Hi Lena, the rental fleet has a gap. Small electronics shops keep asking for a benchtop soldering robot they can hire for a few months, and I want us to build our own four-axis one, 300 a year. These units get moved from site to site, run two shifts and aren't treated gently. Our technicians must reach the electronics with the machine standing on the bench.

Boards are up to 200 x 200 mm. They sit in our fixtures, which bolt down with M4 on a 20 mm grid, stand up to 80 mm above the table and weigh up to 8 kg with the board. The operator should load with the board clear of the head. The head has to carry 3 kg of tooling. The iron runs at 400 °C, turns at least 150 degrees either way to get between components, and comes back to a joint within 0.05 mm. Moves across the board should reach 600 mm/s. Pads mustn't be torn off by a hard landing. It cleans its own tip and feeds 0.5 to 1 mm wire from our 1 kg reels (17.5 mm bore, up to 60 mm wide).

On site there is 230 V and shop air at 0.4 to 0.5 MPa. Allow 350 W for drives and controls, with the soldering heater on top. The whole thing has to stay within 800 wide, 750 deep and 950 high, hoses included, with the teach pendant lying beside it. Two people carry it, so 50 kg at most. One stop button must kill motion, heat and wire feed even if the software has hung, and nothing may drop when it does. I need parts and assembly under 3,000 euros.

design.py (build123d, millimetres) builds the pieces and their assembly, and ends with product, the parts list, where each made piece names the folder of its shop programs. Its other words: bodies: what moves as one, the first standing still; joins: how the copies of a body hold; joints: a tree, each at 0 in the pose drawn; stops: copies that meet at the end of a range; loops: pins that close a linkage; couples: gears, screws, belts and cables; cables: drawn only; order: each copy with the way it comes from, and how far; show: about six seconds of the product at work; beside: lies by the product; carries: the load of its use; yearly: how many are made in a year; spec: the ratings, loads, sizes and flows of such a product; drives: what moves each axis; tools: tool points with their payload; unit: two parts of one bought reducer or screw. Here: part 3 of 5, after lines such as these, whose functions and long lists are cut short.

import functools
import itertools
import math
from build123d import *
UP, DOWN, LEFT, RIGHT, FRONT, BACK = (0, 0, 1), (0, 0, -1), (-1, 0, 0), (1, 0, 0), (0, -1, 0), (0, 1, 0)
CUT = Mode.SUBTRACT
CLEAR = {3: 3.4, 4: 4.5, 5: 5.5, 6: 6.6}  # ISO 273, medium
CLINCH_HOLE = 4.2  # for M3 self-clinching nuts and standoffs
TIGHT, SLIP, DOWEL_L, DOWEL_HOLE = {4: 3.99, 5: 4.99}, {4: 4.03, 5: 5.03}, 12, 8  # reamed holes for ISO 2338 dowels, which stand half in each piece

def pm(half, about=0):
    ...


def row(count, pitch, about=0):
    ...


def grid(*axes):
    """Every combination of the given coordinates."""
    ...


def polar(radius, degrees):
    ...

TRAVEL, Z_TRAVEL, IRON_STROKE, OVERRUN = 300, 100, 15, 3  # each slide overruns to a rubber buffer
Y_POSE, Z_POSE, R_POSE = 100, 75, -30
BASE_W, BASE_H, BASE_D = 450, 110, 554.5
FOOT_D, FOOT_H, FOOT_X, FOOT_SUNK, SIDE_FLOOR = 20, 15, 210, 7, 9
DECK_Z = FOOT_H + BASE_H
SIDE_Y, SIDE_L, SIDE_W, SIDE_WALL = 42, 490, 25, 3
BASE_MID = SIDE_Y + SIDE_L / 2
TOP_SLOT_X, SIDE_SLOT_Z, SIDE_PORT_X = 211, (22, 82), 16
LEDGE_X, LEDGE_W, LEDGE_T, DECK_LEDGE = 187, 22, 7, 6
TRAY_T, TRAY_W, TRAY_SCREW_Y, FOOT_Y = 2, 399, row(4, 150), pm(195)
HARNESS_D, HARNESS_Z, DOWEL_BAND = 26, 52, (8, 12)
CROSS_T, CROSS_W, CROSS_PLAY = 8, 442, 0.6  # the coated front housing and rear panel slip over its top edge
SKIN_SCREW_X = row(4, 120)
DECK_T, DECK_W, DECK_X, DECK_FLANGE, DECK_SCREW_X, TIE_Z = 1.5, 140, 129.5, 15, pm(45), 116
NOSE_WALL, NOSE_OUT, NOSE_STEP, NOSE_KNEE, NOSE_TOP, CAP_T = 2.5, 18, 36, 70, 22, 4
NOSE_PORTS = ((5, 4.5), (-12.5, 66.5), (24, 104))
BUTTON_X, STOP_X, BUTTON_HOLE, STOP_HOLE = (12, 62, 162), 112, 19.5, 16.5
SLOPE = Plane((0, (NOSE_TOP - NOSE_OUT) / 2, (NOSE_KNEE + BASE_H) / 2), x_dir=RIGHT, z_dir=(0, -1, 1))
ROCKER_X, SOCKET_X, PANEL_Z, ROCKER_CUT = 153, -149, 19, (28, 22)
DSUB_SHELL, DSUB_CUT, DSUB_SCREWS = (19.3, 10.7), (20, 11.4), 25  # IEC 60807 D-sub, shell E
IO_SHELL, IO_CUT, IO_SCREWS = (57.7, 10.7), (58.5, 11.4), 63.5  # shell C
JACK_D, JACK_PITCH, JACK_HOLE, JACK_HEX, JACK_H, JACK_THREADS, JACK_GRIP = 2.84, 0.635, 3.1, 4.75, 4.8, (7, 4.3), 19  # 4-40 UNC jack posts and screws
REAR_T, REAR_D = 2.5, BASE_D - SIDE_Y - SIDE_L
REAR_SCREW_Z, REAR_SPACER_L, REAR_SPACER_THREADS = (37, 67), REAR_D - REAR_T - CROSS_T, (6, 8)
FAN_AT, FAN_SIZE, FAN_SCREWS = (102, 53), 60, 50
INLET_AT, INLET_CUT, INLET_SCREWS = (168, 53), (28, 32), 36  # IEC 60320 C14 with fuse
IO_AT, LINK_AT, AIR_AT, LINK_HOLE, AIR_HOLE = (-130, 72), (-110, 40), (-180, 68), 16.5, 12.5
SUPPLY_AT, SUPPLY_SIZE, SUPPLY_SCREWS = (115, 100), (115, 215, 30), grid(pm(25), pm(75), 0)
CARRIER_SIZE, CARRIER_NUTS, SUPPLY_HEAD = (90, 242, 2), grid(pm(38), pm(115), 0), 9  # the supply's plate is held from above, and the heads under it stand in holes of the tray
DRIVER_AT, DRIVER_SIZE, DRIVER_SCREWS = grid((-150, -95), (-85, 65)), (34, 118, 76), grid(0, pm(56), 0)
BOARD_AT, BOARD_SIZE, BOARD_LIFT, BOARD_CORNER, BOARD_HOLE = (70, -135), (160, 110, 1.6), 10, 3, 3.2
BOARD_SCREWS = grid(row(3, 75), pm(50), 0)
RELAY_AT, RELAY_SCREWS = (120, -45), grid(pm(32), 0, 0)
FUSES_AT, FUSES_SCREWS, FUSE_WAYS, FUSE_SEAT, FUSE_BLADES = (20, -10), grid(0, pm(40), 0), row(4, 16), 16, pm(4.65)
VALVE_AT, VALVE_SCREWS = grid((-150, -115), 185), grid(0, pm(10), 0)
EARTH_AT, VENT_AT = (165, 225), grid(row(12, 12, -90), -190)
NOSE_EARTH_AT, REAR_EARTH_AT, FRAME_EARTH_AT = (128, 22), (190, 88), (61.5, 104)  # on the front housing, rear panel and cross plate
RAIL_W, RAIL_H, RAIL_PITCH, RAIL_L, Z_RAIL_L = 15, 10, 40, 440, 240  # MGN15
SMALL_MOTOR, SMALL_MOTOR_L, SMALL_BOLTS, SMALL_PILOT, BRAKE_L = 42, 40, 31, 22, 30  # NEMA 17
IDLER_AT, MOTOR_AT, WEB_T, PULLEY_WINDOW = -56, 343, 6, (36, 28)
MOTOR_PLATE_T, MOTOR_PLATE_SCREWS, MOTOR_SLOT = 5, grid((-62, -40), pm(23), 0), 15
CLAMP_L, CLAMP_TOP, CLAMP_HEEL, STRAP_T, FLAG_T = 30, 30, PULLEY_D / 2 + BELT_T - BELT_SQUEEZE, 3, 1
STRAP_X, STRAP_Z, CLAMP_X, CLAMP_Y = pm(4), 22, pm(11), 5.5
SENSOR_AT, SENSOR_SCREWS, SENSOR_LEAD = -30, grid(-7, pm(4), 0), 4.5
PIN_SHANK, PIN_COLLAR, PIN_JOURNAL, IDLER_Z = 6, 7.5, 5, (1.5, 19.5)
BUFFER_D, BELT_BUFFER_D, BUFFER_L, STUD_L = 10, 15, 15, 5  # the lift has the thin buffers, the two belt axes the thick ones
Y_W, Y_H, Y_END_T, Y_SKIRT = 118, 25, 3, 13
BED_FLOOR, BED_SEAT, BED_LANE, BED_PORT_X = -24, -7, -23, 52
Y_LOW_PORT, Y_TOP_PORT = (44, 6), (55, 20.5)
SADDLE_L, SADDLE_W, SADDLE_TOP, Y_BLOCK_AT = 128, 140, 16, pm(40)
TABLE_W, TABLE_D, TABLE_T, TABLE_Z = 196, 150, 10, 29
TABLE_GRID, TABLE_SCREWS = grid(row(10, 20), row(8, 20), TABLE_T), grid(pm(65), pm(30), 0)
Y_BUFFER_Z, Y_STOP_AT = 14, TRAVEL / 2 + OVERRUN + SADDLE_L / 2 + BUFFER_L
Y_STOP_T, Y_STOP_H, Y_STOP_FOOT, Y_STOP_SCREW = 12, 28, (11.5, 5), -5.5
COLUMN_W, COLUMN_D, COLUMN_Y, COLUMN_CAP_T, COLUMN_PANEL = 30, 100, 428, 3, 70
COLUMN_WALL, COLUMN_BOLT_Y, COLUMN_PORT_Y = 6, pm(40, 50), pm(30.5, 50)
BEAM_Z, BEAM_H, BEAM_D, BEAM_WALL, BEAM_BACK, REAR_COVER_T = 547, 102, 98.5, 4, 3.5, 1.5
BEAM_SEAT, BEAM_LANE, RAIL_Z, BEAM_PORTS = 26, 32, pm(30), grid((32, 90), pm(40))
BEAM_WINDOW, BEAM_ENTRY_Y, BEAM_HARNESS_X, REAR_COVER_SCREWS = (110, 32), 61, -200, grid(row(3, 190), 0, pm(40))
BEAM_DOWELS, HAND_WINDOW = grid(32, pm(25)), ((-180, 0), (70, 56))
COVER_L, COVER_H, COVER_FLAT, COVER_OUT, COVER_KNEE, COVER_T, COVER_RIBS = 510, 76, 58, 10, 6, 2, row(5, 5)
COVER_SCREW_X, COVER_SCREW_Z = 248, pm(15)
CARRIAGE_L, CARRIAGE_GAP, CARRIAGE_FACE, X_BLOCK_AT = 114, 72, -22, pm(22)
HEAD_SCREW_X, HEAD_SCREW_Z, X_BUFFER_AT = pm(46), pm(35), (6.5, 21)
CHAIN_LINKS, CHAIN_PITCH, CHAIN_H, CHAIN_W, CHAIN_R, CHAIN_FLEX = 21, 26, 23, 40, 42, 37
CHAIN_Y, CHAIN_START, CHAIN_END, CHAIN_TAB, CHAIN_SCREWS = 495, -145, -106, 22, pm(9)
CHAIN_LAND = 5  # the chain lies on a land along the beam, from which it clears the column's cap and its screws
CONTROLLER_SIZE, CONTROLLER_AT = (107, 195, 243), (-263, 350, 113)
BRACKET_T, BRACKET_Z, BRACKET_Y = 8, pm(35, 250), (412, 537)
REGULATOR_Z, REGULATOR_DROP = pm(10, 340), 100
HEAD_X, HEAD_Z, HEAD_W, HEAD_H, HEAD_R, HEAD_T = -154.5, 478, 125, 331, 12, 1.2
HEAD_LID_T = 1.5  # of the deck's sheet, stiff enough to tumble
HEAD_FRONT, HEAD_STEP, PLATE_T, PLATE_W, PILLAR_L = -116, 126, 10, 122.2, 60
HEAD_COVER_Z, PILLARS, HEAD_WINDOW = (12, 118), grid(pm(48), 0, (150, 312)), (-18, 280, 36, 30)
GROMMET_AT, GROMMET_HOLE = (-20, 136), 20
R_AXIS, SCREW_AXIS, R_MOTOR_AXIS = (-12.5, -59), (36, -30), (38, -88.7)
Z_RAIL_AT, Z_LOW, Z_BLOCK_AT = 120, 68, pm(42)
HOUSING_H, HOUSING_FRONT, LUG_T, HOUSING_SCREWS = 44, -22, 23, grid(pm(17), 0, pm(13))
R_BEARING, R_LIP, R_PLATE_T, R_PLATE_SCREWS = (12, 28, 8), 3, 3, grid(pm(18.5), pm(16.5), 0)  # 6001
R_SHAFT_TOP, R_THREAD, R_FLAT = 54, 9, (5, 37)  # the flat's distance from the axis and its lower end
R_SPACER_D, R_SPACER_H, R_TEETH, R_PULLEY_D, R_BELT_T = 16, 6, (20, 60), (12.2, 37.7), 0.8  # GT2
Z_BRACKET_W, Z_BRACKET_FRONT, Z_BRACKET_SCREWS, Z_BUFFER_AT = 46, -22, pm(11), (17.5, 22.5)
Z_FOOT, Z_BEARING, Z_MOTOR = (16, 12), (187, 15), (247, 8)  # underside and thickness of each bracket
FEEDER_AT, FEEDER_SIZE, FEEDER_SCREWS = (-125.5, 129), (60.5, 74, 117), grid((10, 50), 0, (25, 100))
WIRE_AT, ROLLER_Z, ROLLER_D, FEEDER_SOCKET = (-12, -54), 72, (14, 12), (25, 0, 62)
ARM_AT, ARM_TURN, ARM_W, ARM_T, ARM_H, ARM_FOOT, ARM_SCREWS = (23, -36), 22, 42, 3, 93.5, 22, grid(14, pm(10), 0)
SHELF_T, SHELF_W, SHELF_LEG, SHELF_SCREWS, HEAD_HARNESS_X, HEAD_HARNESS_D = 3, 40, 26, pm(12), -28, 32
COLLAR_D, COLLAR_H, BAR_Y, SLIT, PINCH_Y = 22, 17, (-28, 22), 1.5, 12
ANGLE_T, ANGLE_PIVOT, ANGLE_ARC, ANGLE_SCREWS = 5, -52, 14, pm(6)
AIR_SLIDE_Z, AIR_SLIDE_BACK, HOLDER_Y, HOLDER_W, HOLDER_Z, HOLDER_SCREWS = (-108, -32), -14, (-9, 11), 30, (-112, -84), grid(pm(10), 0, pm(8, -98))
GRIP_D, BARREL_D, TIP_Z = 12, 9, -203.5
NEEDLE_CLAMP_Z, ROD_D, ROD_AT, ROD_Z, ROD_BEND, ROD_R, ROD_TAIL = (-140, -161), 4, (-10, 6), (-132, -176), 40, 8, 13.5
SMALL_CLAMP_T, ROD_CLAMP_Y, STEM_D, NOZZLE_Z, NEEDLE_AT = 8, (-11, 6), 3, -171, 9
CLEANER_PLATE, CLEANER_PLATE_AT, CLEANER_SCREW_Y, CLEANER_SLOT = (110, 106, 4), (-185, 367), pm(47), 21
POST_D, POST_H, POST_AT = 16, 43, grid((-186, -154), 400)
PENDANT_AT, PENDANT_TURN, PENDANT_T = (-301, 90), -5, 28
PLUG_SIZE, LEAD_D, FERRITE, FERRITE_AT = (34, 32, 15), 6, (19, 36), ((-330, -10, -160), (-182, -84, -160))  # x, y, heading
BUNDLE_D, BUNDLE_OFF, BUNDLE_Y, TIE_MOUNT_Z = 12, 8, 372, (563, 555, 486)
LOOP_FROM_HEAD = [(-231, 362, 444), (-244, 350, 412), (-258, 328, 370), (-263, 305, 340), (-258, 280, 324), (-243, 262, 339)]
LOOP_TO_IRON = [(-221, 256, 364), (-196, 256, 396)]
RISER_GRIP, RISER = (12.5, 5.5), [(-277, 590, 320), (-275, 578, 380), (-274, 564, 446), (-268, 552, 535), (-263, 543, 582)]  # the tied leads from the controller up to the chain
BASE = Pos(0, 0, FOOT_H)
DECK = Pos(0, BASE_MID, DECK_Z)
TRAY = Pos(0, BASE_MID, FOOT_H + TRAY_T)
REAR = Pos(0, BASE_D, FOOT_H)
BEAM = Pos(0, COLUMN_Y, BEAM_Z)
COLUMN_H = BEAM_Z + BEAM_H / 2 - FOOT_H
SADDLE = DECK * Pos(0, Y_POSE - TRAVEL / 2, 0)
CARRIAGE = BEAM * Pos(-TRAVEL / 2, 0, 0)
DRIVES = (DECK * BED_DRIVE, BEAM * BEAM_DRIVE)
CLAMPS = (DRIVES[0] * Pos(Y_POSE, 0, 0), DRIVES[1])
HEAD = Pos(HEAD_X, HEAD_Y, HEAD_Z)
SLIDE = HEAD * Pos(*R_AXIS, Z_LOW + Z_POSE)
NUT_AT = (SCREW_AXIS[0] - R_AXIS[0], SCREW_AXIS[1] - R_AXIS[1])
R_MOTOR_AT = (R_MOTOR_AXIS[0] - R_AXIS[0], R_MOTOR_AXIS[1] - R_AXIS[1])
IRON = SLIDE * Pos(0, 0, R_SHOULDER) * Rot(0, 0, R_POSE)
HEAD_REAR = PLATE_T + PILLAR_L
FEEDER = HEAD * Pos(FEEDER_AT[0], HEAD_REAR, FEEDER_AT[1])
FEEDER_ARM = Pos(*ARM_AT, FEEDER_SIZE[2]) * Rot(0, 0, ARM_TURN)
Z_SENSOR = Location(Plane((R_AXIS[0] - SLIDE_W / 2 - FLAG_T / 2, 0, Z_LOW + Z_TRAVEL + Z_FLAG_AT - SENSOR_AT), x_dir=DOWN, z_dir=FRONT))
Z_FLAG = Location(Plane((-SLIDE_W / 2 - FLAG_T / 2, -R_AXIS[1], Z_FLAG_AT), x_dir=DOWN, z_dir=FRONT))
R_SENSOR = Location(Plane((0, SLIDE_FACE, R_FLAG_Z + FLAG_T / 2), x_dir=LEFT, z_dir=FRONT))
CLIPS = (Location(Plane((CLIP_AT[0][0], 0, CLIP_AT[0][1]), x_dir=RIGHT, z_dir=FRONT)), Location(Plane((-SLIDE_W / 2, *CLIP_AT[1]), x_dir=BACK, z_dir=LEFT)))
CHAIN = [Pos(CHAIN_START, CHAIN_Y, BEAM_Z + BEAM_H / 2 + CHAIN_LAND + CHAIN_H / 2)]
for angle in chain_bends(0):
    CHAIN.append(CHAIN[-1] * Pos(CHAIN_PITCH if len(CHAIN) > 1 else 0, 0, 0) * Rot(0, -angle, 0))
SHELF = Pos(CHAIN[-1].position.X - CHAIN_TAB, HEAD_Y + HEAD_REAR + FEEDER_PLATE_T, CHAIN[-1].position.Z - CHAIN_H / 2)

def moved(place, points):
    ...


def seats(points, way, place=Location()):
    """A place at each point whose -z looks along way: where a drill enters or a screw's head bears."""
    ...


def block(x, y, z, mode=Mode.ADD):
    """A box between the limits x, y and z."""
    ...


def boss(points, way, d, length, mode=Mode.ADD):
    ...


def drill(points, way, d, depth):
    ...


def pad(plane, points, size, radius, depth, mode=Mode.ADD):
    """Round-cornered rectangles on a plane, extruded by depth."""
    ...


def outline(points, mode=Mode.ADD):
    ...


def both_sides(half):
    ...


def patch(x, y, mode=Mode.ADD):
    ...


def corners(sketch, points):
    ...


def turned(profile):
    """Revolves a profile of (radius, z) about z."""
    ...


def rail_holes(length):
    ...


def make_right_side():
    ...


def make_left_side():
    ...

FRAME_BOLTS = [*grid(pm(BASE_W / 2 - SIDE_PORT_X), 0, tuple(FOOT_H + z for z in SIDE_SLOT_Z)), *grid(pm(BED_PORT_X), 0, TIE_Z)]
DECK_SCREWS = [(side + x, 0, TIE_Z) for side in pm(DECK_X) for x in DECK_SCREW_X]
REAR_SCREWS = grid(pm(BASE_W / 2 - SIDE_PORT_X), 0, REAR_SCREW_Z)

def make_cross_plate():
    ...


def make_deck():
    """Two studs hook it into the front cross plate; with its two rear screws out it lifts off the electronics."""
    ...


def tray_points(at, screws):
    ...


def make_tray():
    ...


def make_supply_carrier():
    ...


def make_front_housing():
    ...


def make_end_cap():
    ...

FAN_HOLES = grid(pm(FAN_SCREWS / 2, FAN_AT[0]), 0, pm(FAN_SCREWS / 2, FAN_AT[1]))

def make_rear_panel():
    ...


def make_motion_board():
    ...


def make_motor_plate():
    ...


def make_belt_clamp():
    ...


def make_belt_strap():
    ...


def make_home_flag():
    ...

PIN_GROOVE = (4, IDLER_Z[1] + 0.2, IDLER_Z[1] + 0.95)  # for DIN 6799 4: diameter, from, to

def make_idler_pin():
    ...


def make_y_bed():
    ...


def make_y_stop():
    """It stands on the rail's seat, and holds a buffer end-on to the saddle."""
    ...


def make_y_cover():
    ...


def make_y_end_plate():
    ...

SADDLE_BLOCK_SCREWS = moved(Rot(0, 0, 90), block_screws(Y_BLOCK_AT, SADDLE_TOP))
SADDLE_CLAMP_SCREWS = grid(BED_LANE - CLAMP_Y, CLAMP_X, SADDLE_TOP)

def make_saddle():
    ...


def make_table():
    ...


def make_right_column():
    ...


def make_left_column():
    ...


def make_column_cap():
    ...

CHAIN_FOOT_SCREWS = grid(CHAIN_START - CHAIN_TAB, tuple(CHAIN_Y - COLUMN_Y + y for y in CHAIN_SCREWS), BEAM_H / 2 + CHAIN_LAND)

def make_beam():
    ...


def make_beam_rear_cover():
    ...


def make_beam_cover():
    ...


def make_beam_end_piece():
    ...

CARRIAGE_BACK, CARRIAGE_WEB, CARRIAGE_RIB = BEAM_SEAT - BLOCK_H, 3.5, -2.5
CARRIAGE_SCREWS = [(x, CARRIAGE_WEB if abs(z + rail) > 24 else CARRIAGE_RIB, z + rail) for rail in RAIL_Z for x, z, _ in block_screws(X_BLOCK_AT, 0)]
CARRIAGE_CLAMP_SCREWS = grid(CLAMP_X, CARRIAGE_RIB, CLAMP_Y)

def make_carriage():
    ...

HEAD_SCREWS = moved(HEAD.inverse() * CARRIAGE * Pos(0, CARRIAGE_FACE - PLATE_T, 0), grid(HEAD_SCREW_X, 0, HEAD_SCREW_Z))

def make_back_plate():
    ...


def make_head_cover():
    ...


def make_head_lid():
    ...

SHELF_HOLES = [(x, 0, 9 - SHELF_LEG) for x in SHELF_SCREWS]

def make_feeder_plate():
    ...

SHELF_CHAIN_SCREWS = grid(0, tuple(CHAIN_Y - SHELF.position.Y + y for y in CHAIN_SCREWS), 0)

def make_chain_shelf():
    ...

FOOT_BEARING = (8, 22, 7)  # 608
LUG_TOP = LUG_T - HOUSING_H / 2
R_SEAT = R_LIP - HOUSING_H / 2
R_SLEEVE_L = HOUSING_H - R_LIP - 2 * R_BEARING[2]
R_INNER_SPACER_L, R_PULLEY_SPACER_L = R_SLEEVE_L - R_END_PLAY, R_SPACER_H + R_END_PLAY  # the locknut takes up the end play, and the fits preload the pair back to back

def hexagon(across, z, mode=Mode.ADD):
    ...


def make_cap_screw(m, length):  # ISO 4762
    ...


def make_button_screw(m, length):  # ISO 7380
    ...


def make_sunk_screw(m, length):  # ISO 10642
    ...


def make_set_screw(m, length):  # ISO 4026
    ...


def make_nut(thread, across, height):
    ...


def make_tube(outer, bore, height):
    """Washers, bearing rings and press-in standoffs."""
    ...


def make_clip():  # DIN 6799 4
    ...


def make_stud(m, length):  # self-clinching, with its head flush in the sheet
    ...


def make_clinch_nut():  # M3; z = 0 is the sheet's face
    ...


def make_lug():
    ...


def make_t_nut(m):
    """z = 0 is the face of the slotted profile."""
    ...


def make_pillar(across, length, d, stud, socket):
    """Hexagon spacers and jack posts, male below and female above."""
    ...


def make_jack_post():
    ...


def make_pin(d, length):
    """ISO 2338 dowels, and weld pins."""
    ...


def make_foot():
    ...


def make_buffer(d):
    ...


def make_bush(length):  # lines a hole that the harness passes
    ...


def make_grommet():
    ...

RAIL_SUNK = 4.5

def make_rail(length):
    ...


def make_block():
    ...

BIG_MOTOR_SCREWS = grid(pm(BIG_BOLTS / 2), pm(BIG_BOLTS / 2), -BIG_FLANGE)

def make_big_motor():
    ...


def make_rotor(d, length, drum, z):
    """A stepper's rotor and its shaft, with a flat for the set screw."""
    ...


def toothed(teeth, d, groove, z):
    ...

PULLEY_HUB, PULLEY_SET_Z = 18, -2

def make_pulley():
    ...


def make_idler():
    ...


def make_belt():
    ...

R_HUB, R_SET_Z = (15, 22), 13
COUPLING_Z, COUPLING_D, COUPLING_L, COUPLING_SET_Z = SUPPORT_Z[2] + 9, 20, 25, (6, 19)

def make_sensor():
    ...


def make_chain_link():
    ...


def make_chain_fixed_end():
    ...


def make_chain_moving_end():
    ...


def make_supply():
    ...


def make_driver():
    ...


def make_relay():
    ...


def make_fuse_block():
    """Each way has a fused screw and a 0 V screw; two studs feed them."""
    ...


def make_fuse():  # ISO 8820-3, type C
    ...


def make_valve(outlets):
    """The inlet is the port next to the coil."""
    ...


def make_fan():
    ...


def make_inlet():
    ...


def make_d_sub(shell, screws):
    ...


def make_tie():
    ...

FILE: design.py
def make_riser_tie():
    """Drawn tight round two leads side by side."""
    with BuildPart() as tie:
        with BuildSketch():
            SlotOverall(RISER_GRIP[0] + 3, RISER_GRIP[1] + 3)
            patch((-RISER_GRIP[0] / 2 - 5, 0), pm(2.5))
            SlotOverall(*RISER_GRIP, mode=CUT)
        extrude(amount=1.5, both=True)
    return tie.part


def make_tie_mount():
    with BuildPart() as mount:
        add(make_tie())
        block((BUNDLE_D / 2 + 0.5, BUNDLE_OFF), pm(10), pm(3.75))
    return mount.part


def make_button():
    with BuildPart() as button:
        turned([(0, 1.6), (7, 1.6), (7, 0.8), (7.6, 0.8), (7.6, 2), (9.5, 2), (11, 0.5), (11, 0), (9.5, 0), (9.5, -16), (8, -16), (8, -28), (0, -28)])
    return button.part


def make_stop_button():
    with BuildPart() as stop:
        with BuildSketch(Plane.XZ):
            with BuildLine():
                Polyline((15, 17), (15, 11), (7, 9), (7, 4), (10, 4), (10, 0), (8, 0), (8, -14), (7.5, -14), (7.5, -32), (0, -32), (0, 21))
                TangentArc((0, 21), (15, 17), tangent=(1, 0))
            make_face()
        revolve(axis=Axis.Z)
    return stop.part


def make_rocker_frame():
    wide, high = ROCKER_CUT
    with BuildPart() as frame:
        pad(Plane.XY, [(0, 0)], (wide + 3.5, high + 3.5), 1, 2)
        pad(Plane.XY, [(0, 0)], (wide - 0.2, high - 0.2), 3, -20)
        with BuildSketch(Plane.XZ.offset(-4)):
            outline(both_sides([(wide / 2 + 0.4, -NOSE_WALL), (wide / 2 - 0.2, -9)]))
        extrude(amount=8, dir=FRONT)
        for side in (-1, 1):  # each barb stands on a springy tongue
            block((side * (wide / 2 - 2.2), side * (wide / 2 - 1)), pm(5), (-16, -0.5), CUT)
            block((side * (wide / 2 - 2.2), side * wide), pm(5), (-1.5, -0.5), CUT)
            for y in pm(4.5):
                block((side * (wide / 2 - 2.2), side * wide), pm(0.5, y), (-16, -0.5), CUT)
        block(pm(11), pm(8.5), (-3, 2), CUT)
    return frame.part


def make_rocker():
    with BuildPart() as rocker:
        with BuildSketch(Plane.XZ.offset(-8.5)):
            outline([(-11, -3), (11, -3), (11, 6), (0, 3.5), (-11, 2.5)])
        extrude(amount=17, dir=FRONT)
    return rocker.part


@functools.cache
def make_bulkhead(thread, bore):
    with BuildPart() as fitting:
        turned([(bore / 2, 8), (thread / 2, 8), (thread / 2, 2), (thread / 2 + 2, 2), (thread / 2 + 2, 0), (thread / 2, 0), (thread / 2, -14), (bore / 2, -14)])
    return fitting.part


BRANCH_PORTS = grid(pm(5), 0, -24)


def make_branch():
    """Its stem stands up from z = 0."""
    with BuildPart() as branch:
        boss([(0, 0, 0)], UP, 6.04, 11)
        pad(Plane.XY, [(0, 0)], (20, 10), 4.9, BRANCH_PORTS[0][2])
        drill([(0, 0, 11)], DOWN, 4, 19)
        drill(BRANCH_PORTS, UP, 4, 18)
        block(pm(5), pm(1.5), (-9, -6), CUT)
    return branch.part


def make_regulator():
    """y = 0 is the face that it hangs on, z = 0 the middle of its two screws."""
    with BuildPart() as regulator:
        z = -REGULATOR_DROP
        block(pm(12), (0, 2), (z + 12, 18))
        block(pm(12), (2, 20), (z + 12, z + 28))
        block(pm(20), (20, 60), (z - 25, z + 28))
        boss([(0, 40, z + 28)], UP, 28, 38)
        boss([(0, 40, z - 25)], DOWN, 32, 52)
        boss([(0, 40, z - 77)], DOWN, 10, 10)
        boss([(0, 60, z)], BACK, 38, 20)
        boss([(-32, 40, z)], RIGHT, 12, 64)
        drill(grid(0, 0, pm((REGULATOR_Z[1] - REGULATOR_Z[0]) / 2)), BACK, CLEAR[4], 2)
    return regulator.part


# the temperature controller, from the lower front corner at its right side
CONTROLLER_SCREWS = grid(0, tuple(y - CONTROLLER_AT[1] for y in BRACKET_Y), tuple(z - CONTROLLER_AT[2] for z in BRACKET_Z))
CONTROLLER_SOCKETS = grid((-22, -47), CONTROLLER_SIZE[1], (110, 160))
DISPLAY, CONTROLLER_SWITCHES = ((-52, 175), (75, 110)), ((-78, 60), (-78, 21), (-24.5, 21))


def make_controller_case():
    wide, deep, high = CONTROLLER_SIZE
    with BuildPart() as case:
        block((-wide, 0), (10, deep), (0, high))
        fillet(case.edges().filter_by(Axis.Z).group_by(Axis.Y)[-1], 4)
        block((8 - wide, -8), (18, deep - 8), (6, high - 6), CUT)
        boss(grid((10 - wide, -10), (18, deep - 16), high), UP, 5.5, 1.2)
        boss([(-10, 18, high)], UP, 9, 2.5)
        boss(grid(-wide, 22, (18, 45)) + [(-wide, 37, 31)], LEFT, 5.5, 1.2)
        boss(grid(0, 22, (18, 185)), RIGHT, 5.5, 1.2)
        pad(Plane.YZ, grid((65, 115), row(6, 9, 55)), (40, 3.5), 1.7, -8, CUT)  # vents
        boss(CONTROLLER_SOCKETS, BACK, 18, 14)
        drill(CONTROLLER_SCREWS, LEFT, 4, 7)
    return case.part


def make_controller_front():
    wide, _, high = CONTROLLER_SIZE
    with BuildPart() as front:
        block((-wide, 0), (0, 10), (0, high))
        fillet(front.edges().filter_by(Axis.Z).group_by(Axis.Y)[0], 8)
        fillet(front.faces().sort_by(Axis.Z)[-1].edges().filter_by(lambda e: e.center().Y < 9.9 and e.length > 3), 1.5)
        pad(Plane.XZ, [DISPLAY[0]], DISPLAY[1], 1, -2, CUT)
        pad(Plane.XZ, CONTROLLER_SWITCHES, (13, 17), 1, -8, CUT)
    return front.part


def make_controller_display():
    with BuildPart() as display:
        pad(Plane.XZ.offset(0.5), [(0, 0)], DISPLAY[1], 1, -2.5)
        pad(Plane.XZ.offset(0.5), [(0, -2)], (42, 84), 0.5, -0.5, CUT)
    return display.part


def make_controller_switch():
    with BuildPart() as switch:
        pad(Plane.XZ, [(0, 0)], (13, 17), 1, -8)
        pad(Plane.XZ, [(0, 0)], (15, 20), 1, 1.5)
        with BuildSketch(Plane.YZ.offset(-5)):
            outline([(-1.5, -7), (-1.5, 7), (-4.5, 7), (-2.5, 0), (-2, -7)])
        extrude(amount=10, dir=RIGHT)
    return switch.part


# the wire feeder, from the lower rear corner of the wall that carries its rollers
ROLLER_AT = ((0, WIRE_AT[1] + ROLLER_D[0] / 2, ROLLER_Z), (0, WIRE_AT[1] - ROLLER_D[1] / 2, ROLLER_Z))
FEED_MOTOR = Location(Plane((3, *ROLLER_AT[0][1:]), x_dir=UP, z_dir=LEFT))
FEEDER_KNEE = 32


DOOR_SCREWS = grid(-6, -FEEDER_SIZE[1], (66, 85))


def make_feeder_case():
    wide, deep, high = FEEDER_SIZE
    with BuildPart() as case:
        with BuildSketch(Plane.YZ) as sketch:
            outline([(0, 0), (0, high), (7 - deep, high), (-deep, high - 9), (-deep, FEEDER_KNEE), (8 - deep, FEEDER_KNEE - 2), (8 - deep, 0)])
            fillet(corners(sketch, [(7 - deep, high), (-deep, high - 9), (-deep, FEEDER_KNEE)]), 3)
        extrude(amount=wide, dir=RIGHT)
        block((3, wide - 3), (4 - deep, -9), (FEEDER_KNEE + 4, high - 10), CUT)
        drill([ROLLER_AT[0]], RIGHT, SMALL_PILOT, 3)
        pad(Plane.XZ.offset(deep), [(14, 46)], (9, 18), 4.4, -3, CUT)
        boss([(14, 3 - deep, 46)], FRONT, 6.5, 7)
        block((36, 51), (-deep, 3.5 - deep), (FEEDER_KNEE, FEEDER_KNEE + 14), CUT)
        block((37, 50), (-deep - 5, 3.5 - deep), (FEEDER_KNEE + 8, FEEDER_KNEE + 14))
        boss(grid((4.5, wide - 4), -deep, 57), FRONT, 5.5, 1.6)
        boss([FEEDER_SOCKET], BACK, 12, 9)
        drill(FEEDER_SCREWS, FRONT, 4, 8)
        drill(moved(FEEDER_ARM, ARM_SCREWS), DOWN, 4, 8)
    return case.part


def make_feeder_works():
    """Inlet guide, pinch lever with its pin, jam sensor block and the hinge of the door."""
    (x, y), deep = WIRE_AT, FEEDER_SIZE[1]
    with BuildPart() as works:
        block((-3, 0), (1 - deep, -2), (14, 113))
        block((-22, -3), (-70, -40), (101, 111))
        boss([(x, y, 101)], DOWN, 6, 19)
        boss([(x, y, 111)], UP, 4, 14)
        boss([(-3, -34, 92)], LEFT, 16, 13)
        boss([(-3, *ROLLER_AT[1][1:])], LEFT, 4, 16)
        boss([(-19, *ROLLER_AT[1][1:])], RIGHT, 7, 1.9)
        block((-6.9, -3), (-70, -56), (58, 98))
        block((-21, -3), (1 - deep, -44), (33, 51))
        boss([(x, y, 51)], UP, 5, 12)
        block((-18, -3), (-40, -14), (18, 46))
        boss([(-21, -58, 44)], LEFT, 8, 4)
        block((-9, 9), (-deep - 1.2, -deep), (62, 88))
        block((-3, 0), (-deep, 1 - deep), (62, 88))
        boss([(0, -deep - 1.5, 62)], UP, 3, 26)
        boss(grid(pm(6), -deep - 1.2, (66, 85)), FRONT, 5, 1.5)
        boss(DOOR_SCREWS, BACK, 3, 3.5)
        drill([ROLLER_AT[0]], LEFT, 6, 3)
        drill([(x, y, 0)], UP, 1.4, 63)
        drill([(x, y, 33)], UP, 6, 6)
        drill([(x, y, 82)], UP, 1.4, 50)
    return works.part


def make_feeder_door():
    deep = FEEDER_SIZE[1]
    with BuildPart() as door:
        block((-26, -3), (-deep, 2 - deep), (54, 113))
        block((-26, -24), (-deep, -14), (54, 113))
        block((-32, -26), (-34, -28), (62, 111))
        block((-10, -3), (-deep, 3.5 - deep), (62, 89))
        drill(DOOR_SCREWS, BACK, 3, 3.5)
    return door.part


def make_feeder_outlet():
    with BuildPart() as outlet:
        hexagon(10, (21, 33))
        boss([(0, 0, 15)], UP, 6, 24)
        boss([(0, 0, 27)], LEFT, 4, 13)
        boss([(-11, 0, 27)], LEFT, 8, 4)
        drill([(0, 0, 15)], UP, 1.4, 24)
    return outlet.part


def make_tube_nut():
    with BuildPart() as nut:
        turned([(1.3, 15), (3, 15), (3, 21), (5, 21), (5, 10), (2.5, 7), (2.5, -32), (1.3, -32)])
    return nut.part


def make_feed_roller():
    with BuildPart() as roller:
        add(make_rotor(5, 22, 22, (-30, -10)))
        toothed(24, ROLLER_D[0], 0.8, (3 - WIRE_AT[0] - 5, 3 - WIRE_AT[0] + 5))
    return roller.part


# the air slide and the iron
AIR_PORTS = grid(0, BAR_Y[0], (-72, -98))


def make_air_slide():
    low, high = AIR_SLIDE_Z
    with BuildPart() as body:
        block(pm(10), (BAR_Y[0], AIR_SLIDE_BACK), AIR_SLIDE_Z)
        with BuildSketch(Plane.XY.offset(low)):
            outline(both_sides([(3.05, AIR_SLIDE_BACK), (4.55, AIR_SLIDE_BACK - 2.05)]))
        extrude(amount=high - low, dir=UP, mode=CUT)
        drill([(0, -22, low)], UP, 4.1, 24)
        drill([(0, -22, low + 6)], UP, 10.1, IRON_STROKE + 5)
        drill(grid(0, BAR_Y[0], (ANGLE_PIVOT, ANGLE_PIVOT + ANGLE_ARC)), BACK, 3, 6)
        boss(AIR_PORTS, FRONT, 7, 6)
    return body.part


def make_air_table():
    low = AIR_SLIDE_Z[0]
    with BuildPart() as table:
        block(pm(HOLDER_W / 2 - 1), (AIR_SLIDE_BACK + 0.05, HOLDER_Y[0]), (low - 6, -52))
        with BuildSketch(Plane.XY.offset(low - 6)):
            outline(both_sides([(2.95, AIR_SLIDE_BACK + 0.05), (4.45, AIR_SLIDE_BACK - 2)]))
        extrude(amount=-52 - low + 6, dir=UP)
        block(pm(10), (BAR_Y[0], AIR_SLIDE_BACK + 0.05), (low - 6, low))
        boss([(0, -22, low)], UP, 4, IRON_STROKE + 6)
        boss([(0, -22, low + IRON_STROKE + 6)], UP, 10, 4.9)
        drill(moved(Pos(0, HOLDER_Y[0], 0), HOLDER_SCREWS), FRONT, 3, 5)
    return table.part


IRON_PLUG = Pos(33, 0, -49) * Rot(0, 22, 0)


def make_iron():
    with BuildPart() as iron:
        turned([(0, -56), (GRIP_D / 2 + 1.5, -56), (GRIP_D / 2 + 1.5, HOLDER_Z[1]), (GRIP_D / 2 - 0.02, HOLDER_Z[1]), (GRIP_D / 2 - 0.02, -128), (BARREL_D / 2 - 0.02, -130),
                (BARREL_D / 2 - 0.02, -176), (3.3, -178), (3.3, -191), (0, -191)])
        with BuildSketch(Plane.XZ.offset(-8)) as sketch:
            outline([(5, -60), (18, -60), (26, -46.2), (40, -51.8), (24, -112), (16, -121), (16, -80), (5, -80)])
            fillet(corners(sketch, [(40, -51.8), (24, -112), (26, -46.2)]), 1.5)
        extrude(amount=16, dir=FRONT)
        drill([(25, -8, -76)], BACK, 5, 3)
        boss([(28, -8, -62)], FRONT, 5, 1.5)
        with Locations(IRON_PLUG):
            Cylinder(4.5, 30, align=(Align.CENTER, Align.CENTER, Align.MIN))
            Cylinder(6, 10, align=(Align.CENTER, Align.CENTER, Align.MIN))
    return iron.part


def make_tip():
    with BuildPart() as tip:
        turned([(0, -191), (2.25, -191), (2.25, TIP_Z + 2.5), (0.8, TIP_Z), (0, TIP_Z)])
    return tip.part


def make_needle():
    with BuildPart() as needle:
        boss([(-4, 0, 0)], LEFT, 5, 9)
        boss([(-4, 0, 0)], RIGHT, STEM_D, 10)
        boss([(6, 0, 0)], RIGHT, 1.8, 12)
        drill([(-13, 0, 0)], RIGHT, 1.3, 31)
    return needle.part


def make_nozzle():
    with BuildPart() as nozzle:
        boss([(4, 0, 0)], LEFT, STEM_D, 12)
        boss([(-9, 0, -4)], UP, 7, 12)
        boss([(-9, 0, -3)], (3, 0, -4), 2.2, 13)  # it points at the tip
        drill([(-9, 0, 8)], DOWN, 4, 6)
        drill([(-9, 0, 8)], DOWN, 1.4, 11.3)
        drill([(-9, 0, -3)], (3, 0, -4), 1.2, 13)
    return nozzle.part


# the teach pendant, from the middle of its lower end
PENDANT_HALF = [(36, 0), (38, 100), (53, 122), (53, 190), (20, 195)]

PENDANT_WINDOW, KEY_X, NUMBER_Y, JOG_Y, TOP_KEY_Y = ((0, 160), (100, 56)), row(4, 14), row(4, 11, 42.5), row(3, 13.5, 85.5), 113


def make_pendant_case():
    with BuildPart() as case:
        with BuildSketch() as sketch:
            outline(both_sides(PENDANT_HALF))
            fillet(corners(sketch, both_sides(PENDANT_HALF[:1] + PENDANT_HALF[3:4])), 8)
            fillet(corners(sketch, both_sides(PENDANT_HALF[1:3])), 14)
            fillet(corners(sketch, both_sides(PENDANT_HALF[4:])), 100)
        extrude(amount=PENDANT_T, dir=UP)
        fillet(case.faces().sort_by(Axis.Z)[-1].edges() + case.faces().sort_by(Axis.Z)[0].edges(), 2.5)
        pad(Plane.XY.offset(PENDANT_T), [PENDANT_WINDOW[0]], PENDANT_WINDOW[1], 6, -1, CUT)
        pad(Plane.XY.offset(PENDANT_T), [(0, 70)], (58, 103), 2, -1, CUT)
        pad(Plane.XZ, [(0, PENDANT_T / 2)], (DSUB_SCREWS + 6, 12.6), 2, 1)
        pad(Plane.XZ, [(0, PENDANT_T / 2)], (DSUB_SCREWS - 8.6, 8), 2.5, 7)
        with Locations(*seats(grid(pm(DSUB_SCREWS / 2), -1, PENDANT_T / 2), BACK)):
            add(make_jack_post())
    return case.part


def make_pendant_window():
    with BuildPart() as window:
        pad(Plane.XY, [PENDANT_WINDOW[0]], PENDANT_WINDOW[1], 6, 1)
    return window.part


def make_pendant_keypad():
    with BuildPart() as keypad:
        pad(Plane.XY, [(0, 70)], (58, 103), 2, 1)
        with BuildSketch():
            with Locations(*grid(KEY_X[:3], NUMBER_Y), *grid(KEY_X[:3:2], JOG_Y[::2]), *grid(KEY_X[::3], TOP_KEY_Y)):
                RectangleRounded(10, 8, 1.5)
            with Locations(*grid(KEY_X[3], NUMBER_Y + JOG_Y)):
                RectangleRounded(12, 9, 1.5)
            with Locations((0, TOP_KEY_Y)):
                RectangleRounded(17, 8, 1.5)
            with Locations((KEY_X[1], JOG_Y[1])), PolarLocations(12, 4):  # the jog arrows
                RegularPolygon(6, 3)
        extrude(amount=1.8, dir=UP)
    return keypad.part


# ================================================================ places of the parts
def on(place, points, way):
    return seats(points, way, place)


FLIP = Rot(180, 0, 0)
SIDES = (Pos(-BASE_W / 2, BASE_MID, FOOT_H), Pos(BASE_W / 2, BASE_MID, FOOT_H) * Rot(0, 0, 180))
CROSS_Y = (SIDE_Y - CROSS_T, SIDE_Y + SIDE_L)
COLUMNS = (Pos(-BASE_W / 2, COLUMN_Y, FOOT_H), Pos(BASE_W / 2, COLUMN_Y, FOOT_H))
CAPS = [Pos(x, COLUMN_Y, FOOT_H + COLUMN_H) for x in pm((BASE_W + COLUMN_W) / 2)]
Y_RAIL = DECK * Pos(0, 0, BED_SEAT) * Rot(0, 0, 90)
X_RAILS = [BEAM * Location(Plane((0, BEAM_SEAT, z), x_dir=RIGHT, z_dir=FRONT)) for z in RAIL_Z]
Z_RAIL = HEAD * Location(Plane((R_AXIS[0], 0, Z_RAIL_AT), x_dir=UP, z_dir=FRONT))
BLOCKS = [*(Y_RAIL * Pos(Y_POSE - TRAVEL / 2 + x, 0, 0) for x in Y_BLOCK_AT), *(rail * Pos(x - TRAVEL / 2, 0, 0) for rail in X_RAILS for x in X_BLOCK_AT),
          *(Z_RAIL * Pos(Z_LOW + Z_POSE - Z_RAIL_AT + x, 0, 0) for x in Z_BLOCK_AT)]
BIG_MOTORS = [drive * Pos(MOTOR_AT, 0, -WEB_T - MOTOR_PLATE_T) for drive in DRIVES]
PULLEYS = [drive * Pos(MOTOR_AT, 0, 0) for drive in DRIVES]
IDLERS = [drive * Pos(IDLER_AT, 0, 0) for drive in DRIVES]
IDLER_BEARINGS = [idler * Pos(0, 0, z) for idler in IDLERS for z in (IDLER_Z[0], IDLER_Z[1] - 4)]
SENSORS = [*(drive * Pos(SENSOR_AT, 0, 0) for drive in DRIVES), HEAD * Z_SENSOR, SLIDE * R_SENSOR]
FLAGS = [*CLAMPS, SLIDE * Z_FLAG]
SCREW = HEAD * Pos(*SCREW_AXIS, 0)
Z_MOTOR_FACE = SCREW * Pos(0, 0, sum(Z_MOTOR)) * FLIP
NUT = SLIDE * Pos(*NUT_AT, LUG_TOP)
R_TOP = SLIDE * Pos(0, 0, HOUSING_H / 2)
R_MOTOR = R_TOP * Pos(*R_MOTOR_AT, 0)
R_PULLEYS = [place * Pos(0, 0, R_SPACER_H) for place in (R_MOTOR, R_TOP)]
R_BEARINGS, R_INNER_RINGS = ([SLIDE * Pos(0, 0, z) for z in (R_SEAT, R_SEAT + R_BEARING[2] + between)] for between in (R_SLEEVE_L, R_INNER_SPACER_L))
FOOT_SEAT = SCREW * Pos(0, 0, sum(Z_FOOT) - FOOT_BEARING[2])
Y_STOPS = [DECK * Rot(0, 0, angle) * Pos(0, Y_STOP_AT, BED_SEAT) for angle in (180, 0)]
LEAD_CLIPS = (HEAD * CLIPS[0], SLIDE * CLIPS[1])
X_BUFFERS = [p for x, way in zip(pm(BASE_W / 2), (LEFT, RIGHT)) for p in on(BEAM, [(x, *X_BUFFER_AT)], way)]
BUFFERS = [*on(SCREW, [(*Z_BUFFER_AT, sum(Z_FOOT))], DOWN), *on(SCREW, [(*Z_BUFFER_AT, Z_BEARING[0])], UP)]
PANEL = BASE * SLOPE.location
ROCKER = BASE * Location(Plane((ROCKER_X, 0, PANEL_Z), x_dir=RIGHT, z_dir=FRONT))
SOCKET = BASE * Location(Plane((SOCKET_X, 0, PANEL_Z), x_dir=RIGHT, z_dir=FRONT))
INLET, IO_SOCKET, LINK_SOCKET, AIR_INLET, FAN = (REAR * Location(Plane((x, 0, z), x_dir=LEFT, z_dir=BACK)) for x, z in (INLET_AT, IO_AT, LINK_AT, AIR_AT, FAN_AT))
EARTHS = [TRAY * Pos(*EARTH_AT, 0), BASE * Pos(*NOSE_EARTH_AT, NOSE_WALL), REAR * Location(Plane((REAR_EARTH_AT[0], -REAR_T, REAR_EARTH_AT[1]), x_dir=RIGHT, z_dir=FRONT)),
          Location(Plane((FRAME_EARTH_AT[0], CROSS_Y[1] + CROSS_T, FRAME_EARTH_AT[1]), x_dir=LEFT, z_dir=BACK))]  # paint and anodising are masked round each
JACKS = [place * Pos(x, 0, 0) for place, span in ((SOCKET, DSUB_SCREWS), (IO_SOCKET, IO_SCREWS)) for x in pm(span / 2)]
BRANCH = AIR_INLET * Pos(0, 0, -14)
REGULATOR = Pos(-(BASE_W + COLUMN_W) / 2, COLUMN_Y + COLUMN_D, sum(REGULATOR_Z) / 2)
BRACKET = Pos(-BASE_W / 2 - COLUMN_W, COLUMN_Y, sum(BRACKET_Z) / 2)
CONTROLLER = Pos(*CONTROLLER_AT)
CLEANER_FOOT = Pos(*CLEANER_PLATE_AT, DECK_Z)
POSTS = [Pos(*at, DECK_Z + CLEANER_PLATE[2]) for at in POST_AT]
SPINDLE = FEEDER * FEEDER_ARM * Pos(0, 0, ARM_H) * Rot(0, -90, 0)
PINCH_ROLLER = FEEDER * Location(Plane((WIRE_AT[0] + 5, *ROLLER_AT[1][1:]), z_dir=LEFT))
NEEDLE_CLAMPS = [IRON * Pos(0, 0, z) for z in NEEDLE_CLAMP_Z]
T_NUTS = [Location(Plane((side * BASE_W / 2, COLUMN_Y + y, FOOT_H + z), x_dir=UP, z_dir=(side, 0, 0))) for side in (-1, 1) for y in COLUMN_BOLT_Y for z in SIDE_SLOT_Z]
FERRITES = [Location(Plane((x, y, FERRITE[0] / 2), z_dir=(*polar(1, angle), 0))) for x, y, angle in FERRITE_AT]
TIE_MOUNTS = [Pos(HEAD_X - HEAD_W / 2 - BUNDLE_OFF, BUNDLE_Y, z) for z in TIE_MOUNT_Z]
LOOP = [*(mount.position for mount in TIE_MOUNTS), *map(Vector, LOOP_FROM_HEAD + LOOP_TO_IRON)]
TIES = [Location(Plane(LOOP[k], z_dir=(LOOP[k + 1] - LOOP[k]).normalized() + (LOOP[k] - LOOP[k - 1]).normalized())) for k in (3, 5, 8)]
RISER_WAYS = {k: Vector(RISER[k + 1]) - Vector(RISER[k - 1]) for k in (2, 3)}
RISER_TIES = [Location(Plane(RISER[k], x_dir=Vector(BACK).cross(way), z_dir=way)) for k, way in RISER_WAYS.items()]

if __name__ == "__main__":
    chain_link_piece, sensor, button, foot, buffer, guide, flag = make_chain_link(), make_sensor(), make_button(), make_foot(), make_buffer(BUFFER_D), make_block(), make_home_flag()
    assembly = Compound(children=[
        SIDES[0] * make_left_side(),  # Left side member-1
        SIDES[1] * make_right_side(),  # Right side member-1
        *[Pos(0, y, 0) * make_cross_plate() for y in CROSS_Y],  # Cross plate
        *[p * make_cap_screw(6, 20) for y, way in ((CROSS_Y[0], BACK), (CROSS_Y[1] + CROSS_T, FRONT)) for p in on(Pos(0, y, 0), FRAME_BOLTS, way)],  # Frame bolt
        *[DECK * Pos(x, 0, 0) * make_deck() for x in pm(DECK_X)],  # Deck
        *[p * make_stud(3, 8) for p in on(Pos(0, SIDE_Y + DECK_T, 0), DECK_SCREWS, BACK)],  # Deck stud
        *[p * make_cap_screw(3, 12) for p in on(Pos(0, CROSS_Y[1] + CROSS_T, 0), DECK_SCREWS, FRONT)],  # Deck screw
        *[p * make_clinch_nut() for p in on(Pos(0, CROSS_Y[1] - DECK_T, 0), DECK_SCREWS, BACK)],  # Deck nut
        TRAY * make_tray(),  # Tray-1
        *[p * make_button_screw(4, 8) for p in on(TRAY, grid(pm(LEDGE_X), TRAY_SCREW_Y, -TRAY_T), UP)],  # Tray screw
        *[TRAY * Pos(*p) * foot for p in grid(pm(FOOT_X), FOOT_Y, -TRAY_T)],  # Foot
        *[p * make_cap_screw(5, 16) for p in on(TRAY, grid(pm(FOOT_X), FOOT_Y, -TRAY_T - FOOT_SUNK), UP)],  # Foot screw
        BASE * make_front_housing(),  # Front housing-1
        *[BASE * Pos(x, 0, 0) * make_end_cap() for x in (-BASE_W / 2, CROSS_W / 2)],  # End cap
        *[p * make_button_screw(3, 10) for x, way in zip(pm(BASE_W / 2), (RIGHT, LEFT)) for p in on(BASE, [(x, *port) for port in NOSE_PORTS], way)],  # End cap screw
        REAR * make_rear_panel(),  # Rear panel-1
        *[p * make_pillar(7, REAR_SPACER_L, 4, *REAR_SPACER_THREADS) for p in on(BASE * Pos(0, CROSS_Y[1] + CROSS_T, 0), REAR_SCREWS, FRONT)],  # Rear spacer
        *[p * make_button_screw(4, 8) for p in on(REAR, REAR_SCREWS, FRONT)],  # Rear panel screw
        *[p * make_button_screw(4, 8) for p in on(BASE, grid(SKIN_SCREW_X, CROSS_Y[0] + CROSS_T / 2, 0), UP)],  # Skin screw
        *[PANEL * Pos(x, 0, 0) * button for x in BUTTON_X],  # Push button
        *[PANEL * Pos(x, 0, -NOSE_WALL - 3) * make_nut(19, 22, 3) for x in BUTTON_X],  # Button nut
        PANEL * Pos(STOP_X, 0, 0) * make_stop_button(),  # Emergency stop-1
        *[p * Pos(0, 0, -NOSE_WALL - 3) * make_nut(16, 19, 3) for p in (PANEL * Pos(STOP_X, 0, 0), LINK_SOCKET)],  # Panel nut
        ROCKER * make_rocker_frame(),  # Mains switch-1
        ROCKER * make_rocker(),  # Mains rocker-1
        SOCKET * make_d_sub(DSUB_SHELL, DSUB_SCREWS),  # Pendant socket-1
        IO_SOCKET * make_d_sub(IO_SHELL, IO_SCREWS),  # Signal socket-1
        INLET * make_inlet(),  # Mains inlet-1
        *[p * make_button_screw(3, 10) for p in on(INLET, grid(pm(INLET_SCREWS / 2), 0, 3), DOWN)],  # Socket screw
        *[INLET * Pos(x, 0, -REAR_T - 2.4) * make_nut(3, 5.5, 2.4) for x in pm(INLET_SCREWS / 2)],  # Socket nut
        *[p * Pos(0, 0, 1) * make_jack_post() for p in JACKS],  # Jack post
        *[p * Pos(0, 0, -wall - 1.6) * Rot(0, 0, 30) * make_nut(JACK_D, JACK_HEX, 1.6) for p, wall in zip(JACKS, (NOSE_WALL, NOSE_WALL, REAR_T, REAR_T))],  # Jack nut
        LINK_SOCKET * make_bulkhead(16, 12),  # Controller socket-1
        AIR_INLET * make_bulkhead(12, 6),  # Air bulkhead-1
        AIR_INLET * Pos(0, 0, -REAR_T - 3) * make_nut(12, 15, 3),  # Bulkhead nut-1
        BRANCH * make_branch(),  # Air branch-1
        FAN * Pos(0, 0, -REAR_T - 15) * make_fan(),  # Fan-1
        *[p * make_button_screw(4, 20) for p in on(REAR, FAN_HOLES, FRONT)],  # Fan screw
        *[p * Pos(0, 0, -REAR_T - 15 - 2) * make_nut(4, 7, 2) for p in on(REAR, FAN_HOLES, FRONT)],  # Fan nut, thread lock
        TRAY * Pos(*SUPPLY_AT, 0) * make_supply_carrier(),  # Supply carrier-1
        TRAY * Pos(*SUPPLY_AT, CARRIER_SIZE[2]) * make_supply(),  # Power supply-1
        *[p * make_button_screw(4, 6) for p in on(TRAY * Pos(*SUPPLY_AT, 0), SUPPLY_SCREWS, UP)],  # Supply screw
        *[TRAY * Pos(*p, 0) * make_driver() for p in DRIVER_AT],  # Stepper driver
        TRAY * Pos(*RELAY_AT, 0) * make_relay(),  # Stop relay-1
        TRAY * Pos(*FUSES_AT, 0) * make_fuse_block(),  # Fuse block-1
        *[TRAY * Pos(*FUSES_AT, FUSE_SEAT) * Pos(0, y, 0) * make_fuse() for y in FUSE_WAYS],  # Driver fuse
        TRAY * Pos(*VALVE_AT[0], 0) * make_valve(2),  # Slide valve-1
        TRAY * Pos(*VALVE_AT[1], 0) * make_valve(1),  # Blow valve-1
        *[TRAY * Pos(x, y, -TRAY_T) * make_stud(4, 12) for x, y, _ in tray_points(DRIVER_AT, DRIVER_SCREWS) + tray_points(RELAY_AT, RELAY_SCREWS) + tray_points(SUPPLY_AT, CARRIER_NUTS)],  # Tray stud
        *[TRAY * Pos(x, y, -TRAY_T) * make_stud(4, 16) for x, y, _ in tray_points(FUSES_AT, FUSES_SCREWS)],  # Fuse block stud
        *[TRAY * Pos(x, y, -TRAY_T) * make_stud(3, 25) for x, y, _ in tray_points(VALVE_AT, VALVE_SCREWS)],  # Valve stud
        *[TRAY * Pos(x, y, z) * make_nut(4, 7, 3.2) for at, studs, z in ((DRIVER_AT, DRIVER_SCREWS, 3), (RELAY_AT, RELAY_SCREWS, 2), (FUSES_AT, FUSES_SCREWS, 8), (SUPPLY_AT, CARRIER_NUTS, CARRIER_SIZE[2])) for x, y, _ in tray_points(at, studs)],  # Tray nut
        *[TRAY * Pos(x, y, 17) * make_nut(3, 5.5, 2.4) for x, y, _ in tray_points(VALVE_AT, VALVE_SCREWS)],  # Valve nut
        *[p * Pos(0, 0, -wall) * make_stud(4, 12) for p, wall in zip(EARTHS, (TRAY_T, NOSE_WALL, REAR_T))],  # Earth stud
        *[p * make_lug() for p in EARTHS],  # Earth lug
        *[p * Pos(0, 0, 0.8) * make_nut(4, 7, 3.2) for p in EARTHS[:3]],  # Earth nut
        EARTHS[3] * Pos(0, 0, 0.8) * make_button_screw(4, 8),  # Earth screw-1
        *[TRAY * Pos(*BOARD_AT, -TRAY_T) * Pos(*p) * make_tube(CLINCH_HOLE, 3, BOARD_LIFT) for p in BOARD_SCREWS],  # Standoff
        TRAY * Pos(*BOARD_AT, BOARD_LIFT - TRAY_T) * make_motion_board(),  # Motion board-1
        *[p * make_button_screw(3, 8) for p in on(TRAY * Pos(*BOARD_AT, BOARD_LIFT - TRAY_T + BOARD_SIZE[2]), BOARD_SCREWS, DOWN)],  # Board screw

        DECK * make_y_bed(),  # Y bed-1
        *[p * make_y_stop() for p in Y_STOPS],  # Y stop
        *[p * Pos(0, Y_STOP_SCREW, Y_STOP_FOOT[1]) * make_cap_screw(5, 16) for p in Y_STOPS],  # Y stop screw
        *[on(p, [(0, 0, Y_BUFFER_Z - BED_SEAT)], BACK)[0] * make_buffer(BELT_BUFFER_D) for p in Y_STOPS],  # Y buffer
        DECK * make_y_cover(),  # Y cover-1
        *[DECK * Rot(0, 0, a) * Pos(0, -SIDE_L / 2, 0) * make_y_end_plate() for a in (0, 180)],  # Y end plate
        *[p * make_button_screw(4, 10) for a in (0, 180) for p in on(DECK * Rot(0, 0, a), grid(pm(Y_LOW_PORT[0]), -SIDE_L / 2 - Y_END_T, Y_LOW_PORT[1]), BACK)],  # End plate screw
        *[p * make_button_screw(3, 8) for a in (0, 180) for p in on(DECK * Rot(0, 0, a), grid(pm(Y_TOP_PORT[0]), -SIDE_L / 2 - Y_END_T, Y_TOP_PORT[1]), BACK)],  # Y cover screw
        SADDLE * make_saddle(),  # Saddle-1
        SADDLE * Pos(0, 0, TABLE_Z) * make_table(),  # Table-1
        *[p * make_cap_screw(5, 12) for p in on(SADDLE * Pos(0, 0, TABLE_Z + TABLE_T - 6), TABLE_SCREWS, DOWN)],  # Table screw
        *[p * make_cap_screw(3, 10) for p in on(SADDLE, SADDLE_BLOCK_SCREWS, DOWN)],  # Saddle screw
        *[p * make_cap_screw(3, 16) for p in on(SADDLE, SADDLE_CLAMP_SCREWS, DOWN)],  # Y clamp screw

        *[p * make_rail(RAIL_L) for p in (Y_RAIL, *X_RAILS)],  # Rail
        Z_RAIL * make_rail(Z_RAIL_L),  # Z rail-1
        *[p * make_cap_screw(3, 12) for rail, length in zip((Y_RAIL, *X_RAILS, Z_RAIL), (RAIL_L,) * 3 + (Z_RAIL_L,)) for p in on(rail, grid(rail_holes(length), 0, RAIL_H - RAIL_SUNK), DOWN)],  # Rail screw
        *[p * guide for p in BLOCKS],  # Guide block
        *[p * make_buffer(BELT_BUFFER_D) for p in X_BUFFERS],  # X buffer
        *[p * buffer for p in BUFFERS],  # Buffer
        *[p * sensor for p in SENSORS],  # Home sensor
        *[p * make_cap_screw(3, 6) for place in SENSORS for p in on(place * Pos(0, 0, 2), SENSOR_SCREWS, DOWN)],  # Sensor screw
        *[p * flag for p in FLAGS],  # Home flag
        *[p * make_button_screw(3, 4) for place in FLAGS for p in on(place, grid(STRAP_X, -FLAG_T / 2, STRAP_Z), BACK)],  # Flag screw
        *[p * make_motor_plate() for p in BIG_MOTORS],  # Motor plate
        *[p * make_cap_screw(4, 10) for place in BIG_MOTORS for p in on(place, MOTOR_PLATE_SCREWS, UP)],  # Tension screw
        *[p * make_big_motor() for p in BIG_MOTORS],  # Belt motor
        *[p * make_rotor(8, 24, 26, (-42, -12)) for p in BIG_MOTORS],  # Belt motor rotor
        *[p * make_cap_screw(4, 10) for place in BIG_MOTORS for p in on(place, BIG_MOTOR_SCREWS, UP)],  # Motor screw
        *[p * make_pulley() for p in PULLEYS],  # Pulley
        *[p * make_idler_pin() for p in IDLERS],  # Idler pin
        *[p * Pos(0, 0, -WEB_T - 1) * make_tube(10, 5.3, 1) for p in IDLERS],  # Idler washer
        *[p * Pos(0, 0, -WEB_T - 1 - 4.7) * make_nut(5, 8, 4.7) for p in IDLERS],  # Idler nut, thread lock
        *[p * make_idler() for p in IDLERS],  # Idler
        *[p * make_tube(7.6, 5, 4) for p in IDLER_BEARINGS],  # Idler bearing inner ring
        *[p * make_tube(13, 8.1, 4) for p in IDLER_BEARINGS],  # Idler bearing outer ring
        *[p * Pos(0, 0, IDLER_Z[0] + 4) * make_tube(7, 5.2, IDLER_Z[1] - IDLER_Z[0] - 8) for p in IDLERS],  # Idler spacer
        *[p * Pos(0, 0, PIN_GROOVE[1]) * make_clip() for p in IDLERS],  # Idler clip
        *[p * make_belt() for p in IDLERS],  # Belt
        *[p * make_belt_clamp() for p in CLAMPS],  # Belt clamp
        *[p * Pos(0, CLAMP_HEEL, 0) * make_belt_strap() for p in CLAMPS],  # Belt strap
        *[p * make_sunk_screw(3, 8) for place in CLAMPS for p in on(place, grid(STRAP_X, CLAMP_HEEL + STRAP_T, STRAP_Z), FRONT)],  # Strap screw
        *[p * make_set_screw(4, 5) for place, tip in (*((q * Pos(0, 0, PULLEY_SET_Z), 3.5) for q in PULLEYS), (SCREW * Pos(0, 0, COUPLING_Z + COUPLING_SET_Z[0]), 2.5), (SCREW * Pos(0, 0, COUPLING_Z + COUPLING_SET_Z[1]), 2),
                                                       (R_PULLEYS[0] * Pos(0, 0, R_SET_Z), 2), (R_PULLEYS[1] * Rot(0, 0, R_POSE) * Pos(0, 0, R_SET_Z), R_FLAT[0])) for p in on(place, [(tip + 5, 0, 0)], LEFT)],  # Hub set screw, thread lock

        COLUMNS[0] * make_left_column(),  # Left column-1
        COLUMNS[1] * make_right_column(),  # Right column-1
        on(BASE, [(-BASE_W / 2 - COLUMN_WALL, COLUMN_Y + COLUMN_D / 2, HARNESS_Z)], LEFT)[0] * make_bush(COLUMN_WALL + SIDE_W),  # Base bush-1
        on(BEAM, [(-BASE_W / 2 - COLUMN_WALL, BEAM_ENTRY_Y, 0)], LEFT)[0] * make_bush(COLUMN_WALL),  # Column bush-1
        BEAM * Pos(BEAM_HARNESS_X, CHAIN_Y - COLUMN_Y, BEAM_H / 2 - BEAM_WALL) * make_bush(BEAM_WALL + CHAIN_LAND),  # Beam bush-1
        *[p * make_pin(5, DOWEL_L) for x, way in zip(pm((BASE_W + DOWEL_L) / 2), (LEFT, RIGHT)) for p in on(BASE * Pos(0, COLUMN_Y, 0), grid(x, COLUMN_BOLT_Y, HARNESS_Z), way)],  # Column dowel
        *[p * make_pin(5, DOWEL_L) for x, way in zip(pm((BASE_W + DOWEL_L) / 2), (LEFT, RIGHT)) for p in on(BEAM, [(x, *at) for at in BEAM_DOWELS], way)],  # Beam dowel
        *[p * make_t_nut(6) for p in T_NUTS],  # Column nut
        *[p * Pos(0, 0, COLUMN_WALL) * make_cap_screw(6, 12) for p in T_NUTS],  # Column bolt
        *[p * make_cap_screw(6, 20) for x, way in zip(pm(BASE_W / 2 + COLUMN_WALL), (RIGHT, LEFT)) for p in on(BEAM, [(x, *port) for port in BEAM_PORTS], way)],  # Beam bolt
        *[p * make_column_cap() for p in CAPS],  # Column cap
        *[p * make_button_screw(4, 10) for cap in CAPS for p in on(cap, grid(0, COLUMN_PORT_Y, COLUMN_CAP_T), DOWN)],  # Column cap screw
        BEAM * make_beam(),  # Beam-1
        BEAM * make_beam_cover(),  # Beam cover-1
        *[BEAM * Pos(x, 0, 0) * make_beam_end_piece() for x in pm(COVER_SCREW_X)],  # Beam end piece
        *[p * make_button_screw(4, 16) for p in on(BEAM, grid(pm(COVER_SCREW_X), -COVER_OUT, COVER_SCREW_Z), BACK)],  # Beam cover screw
        BEAM * Pos(0, BEAM_D, 0) * make_beam_rear_cover(),  # Beam rear cover-1
        *[p * make_button_screw(3, 6) for p in on(BEAM * Pos(0, BEAM_D + REAR_COVER_T, 0), REAR_COVER_SCREWS, FRONT)],  # Rear cover screw
        CARRIAGE * make_carriage(),  # X carriage-1
        *[p * make_cap_screw(3, 10) for p in on(CARRIAGE, [s for s in CARRIAGE_SCREWS if s[1] == CARRIAGE_WEB] + CARRIAGE_CLAMP_SCREWS, BACK)],  # Carriage screw
        *[p * make_cap_screw(3, 16) for p in on(CARRIAGE, [s for s in CARRIAGE_SCREWS if s[1] == CARRIAGE_RIB], BACK)],  # Long carriage screw
        CHAIN[0] * Pos(-CHAIN_PITCH, 0, 0) * make_chain_fixed_end(),  # Chain fixed end-1
        *[p * chain_link_piece for p in CHAIN[1:-1]],  # Chain link
        CHAIN[-1] * make_chain_moving_end(),  # Chain moving end-1
        *[p * make_button_screw(3, 6) for place, points in ((BEAM, CHAIN_FOOT_SCREWS), (SHELF, SHELF_CHAIN_SCREWS)) for p in on(place * Pos(0, 0, 2.5), points, DOWN)],  # Chain screw
        SHELF * make_chain_shelf(),  # Chain shelf-1
        *[p * make_button_screw(4, 8) for p in on(SHELF * Pos(0, SHELF_T, 0), SHELF_HOLES, FRONT)],  # Shelf screw

        HEAD * make_back_plate(),  # Head back plate-1
        *[p * make_cap_screw(5, 12) for p in on(HEAD * Pos(0, 5.5, 0), HEAD_SCREWS, BACK)],  # Head screw
        HEAD * make_head_cover(),  # Head cover-1
        HEAD * Pos(0, 0, HEAD_H - HEAD_LID_T) * make_head_lid(),  # Head lid-1

        *[p * make_button_screw(3, 6) for x, way in zip(pm(HEAD_W / 2), (RIGHT, LEFT)) for p in on(HEAD, grid(x, PLATE_T / 2, HEAD_COVER_Z), way)],  # Head cover screw
        on(HEAD, [(-HEAD_W / 2, *GROMMET_AT)], RIGHT)[0] * make_grommet(),  # Grommet-1
        *[p * make_pillar(10, PILLAR_L, 5, 8, 10) for p in on(HEAD * Pos(0, PLATE_T, 0), PILLARS, FRONT)],  # Pillar
        HEAD * Pos(0, HEAD_REAR, 0) * make_feeder_plate(),  # Feeder plate-1
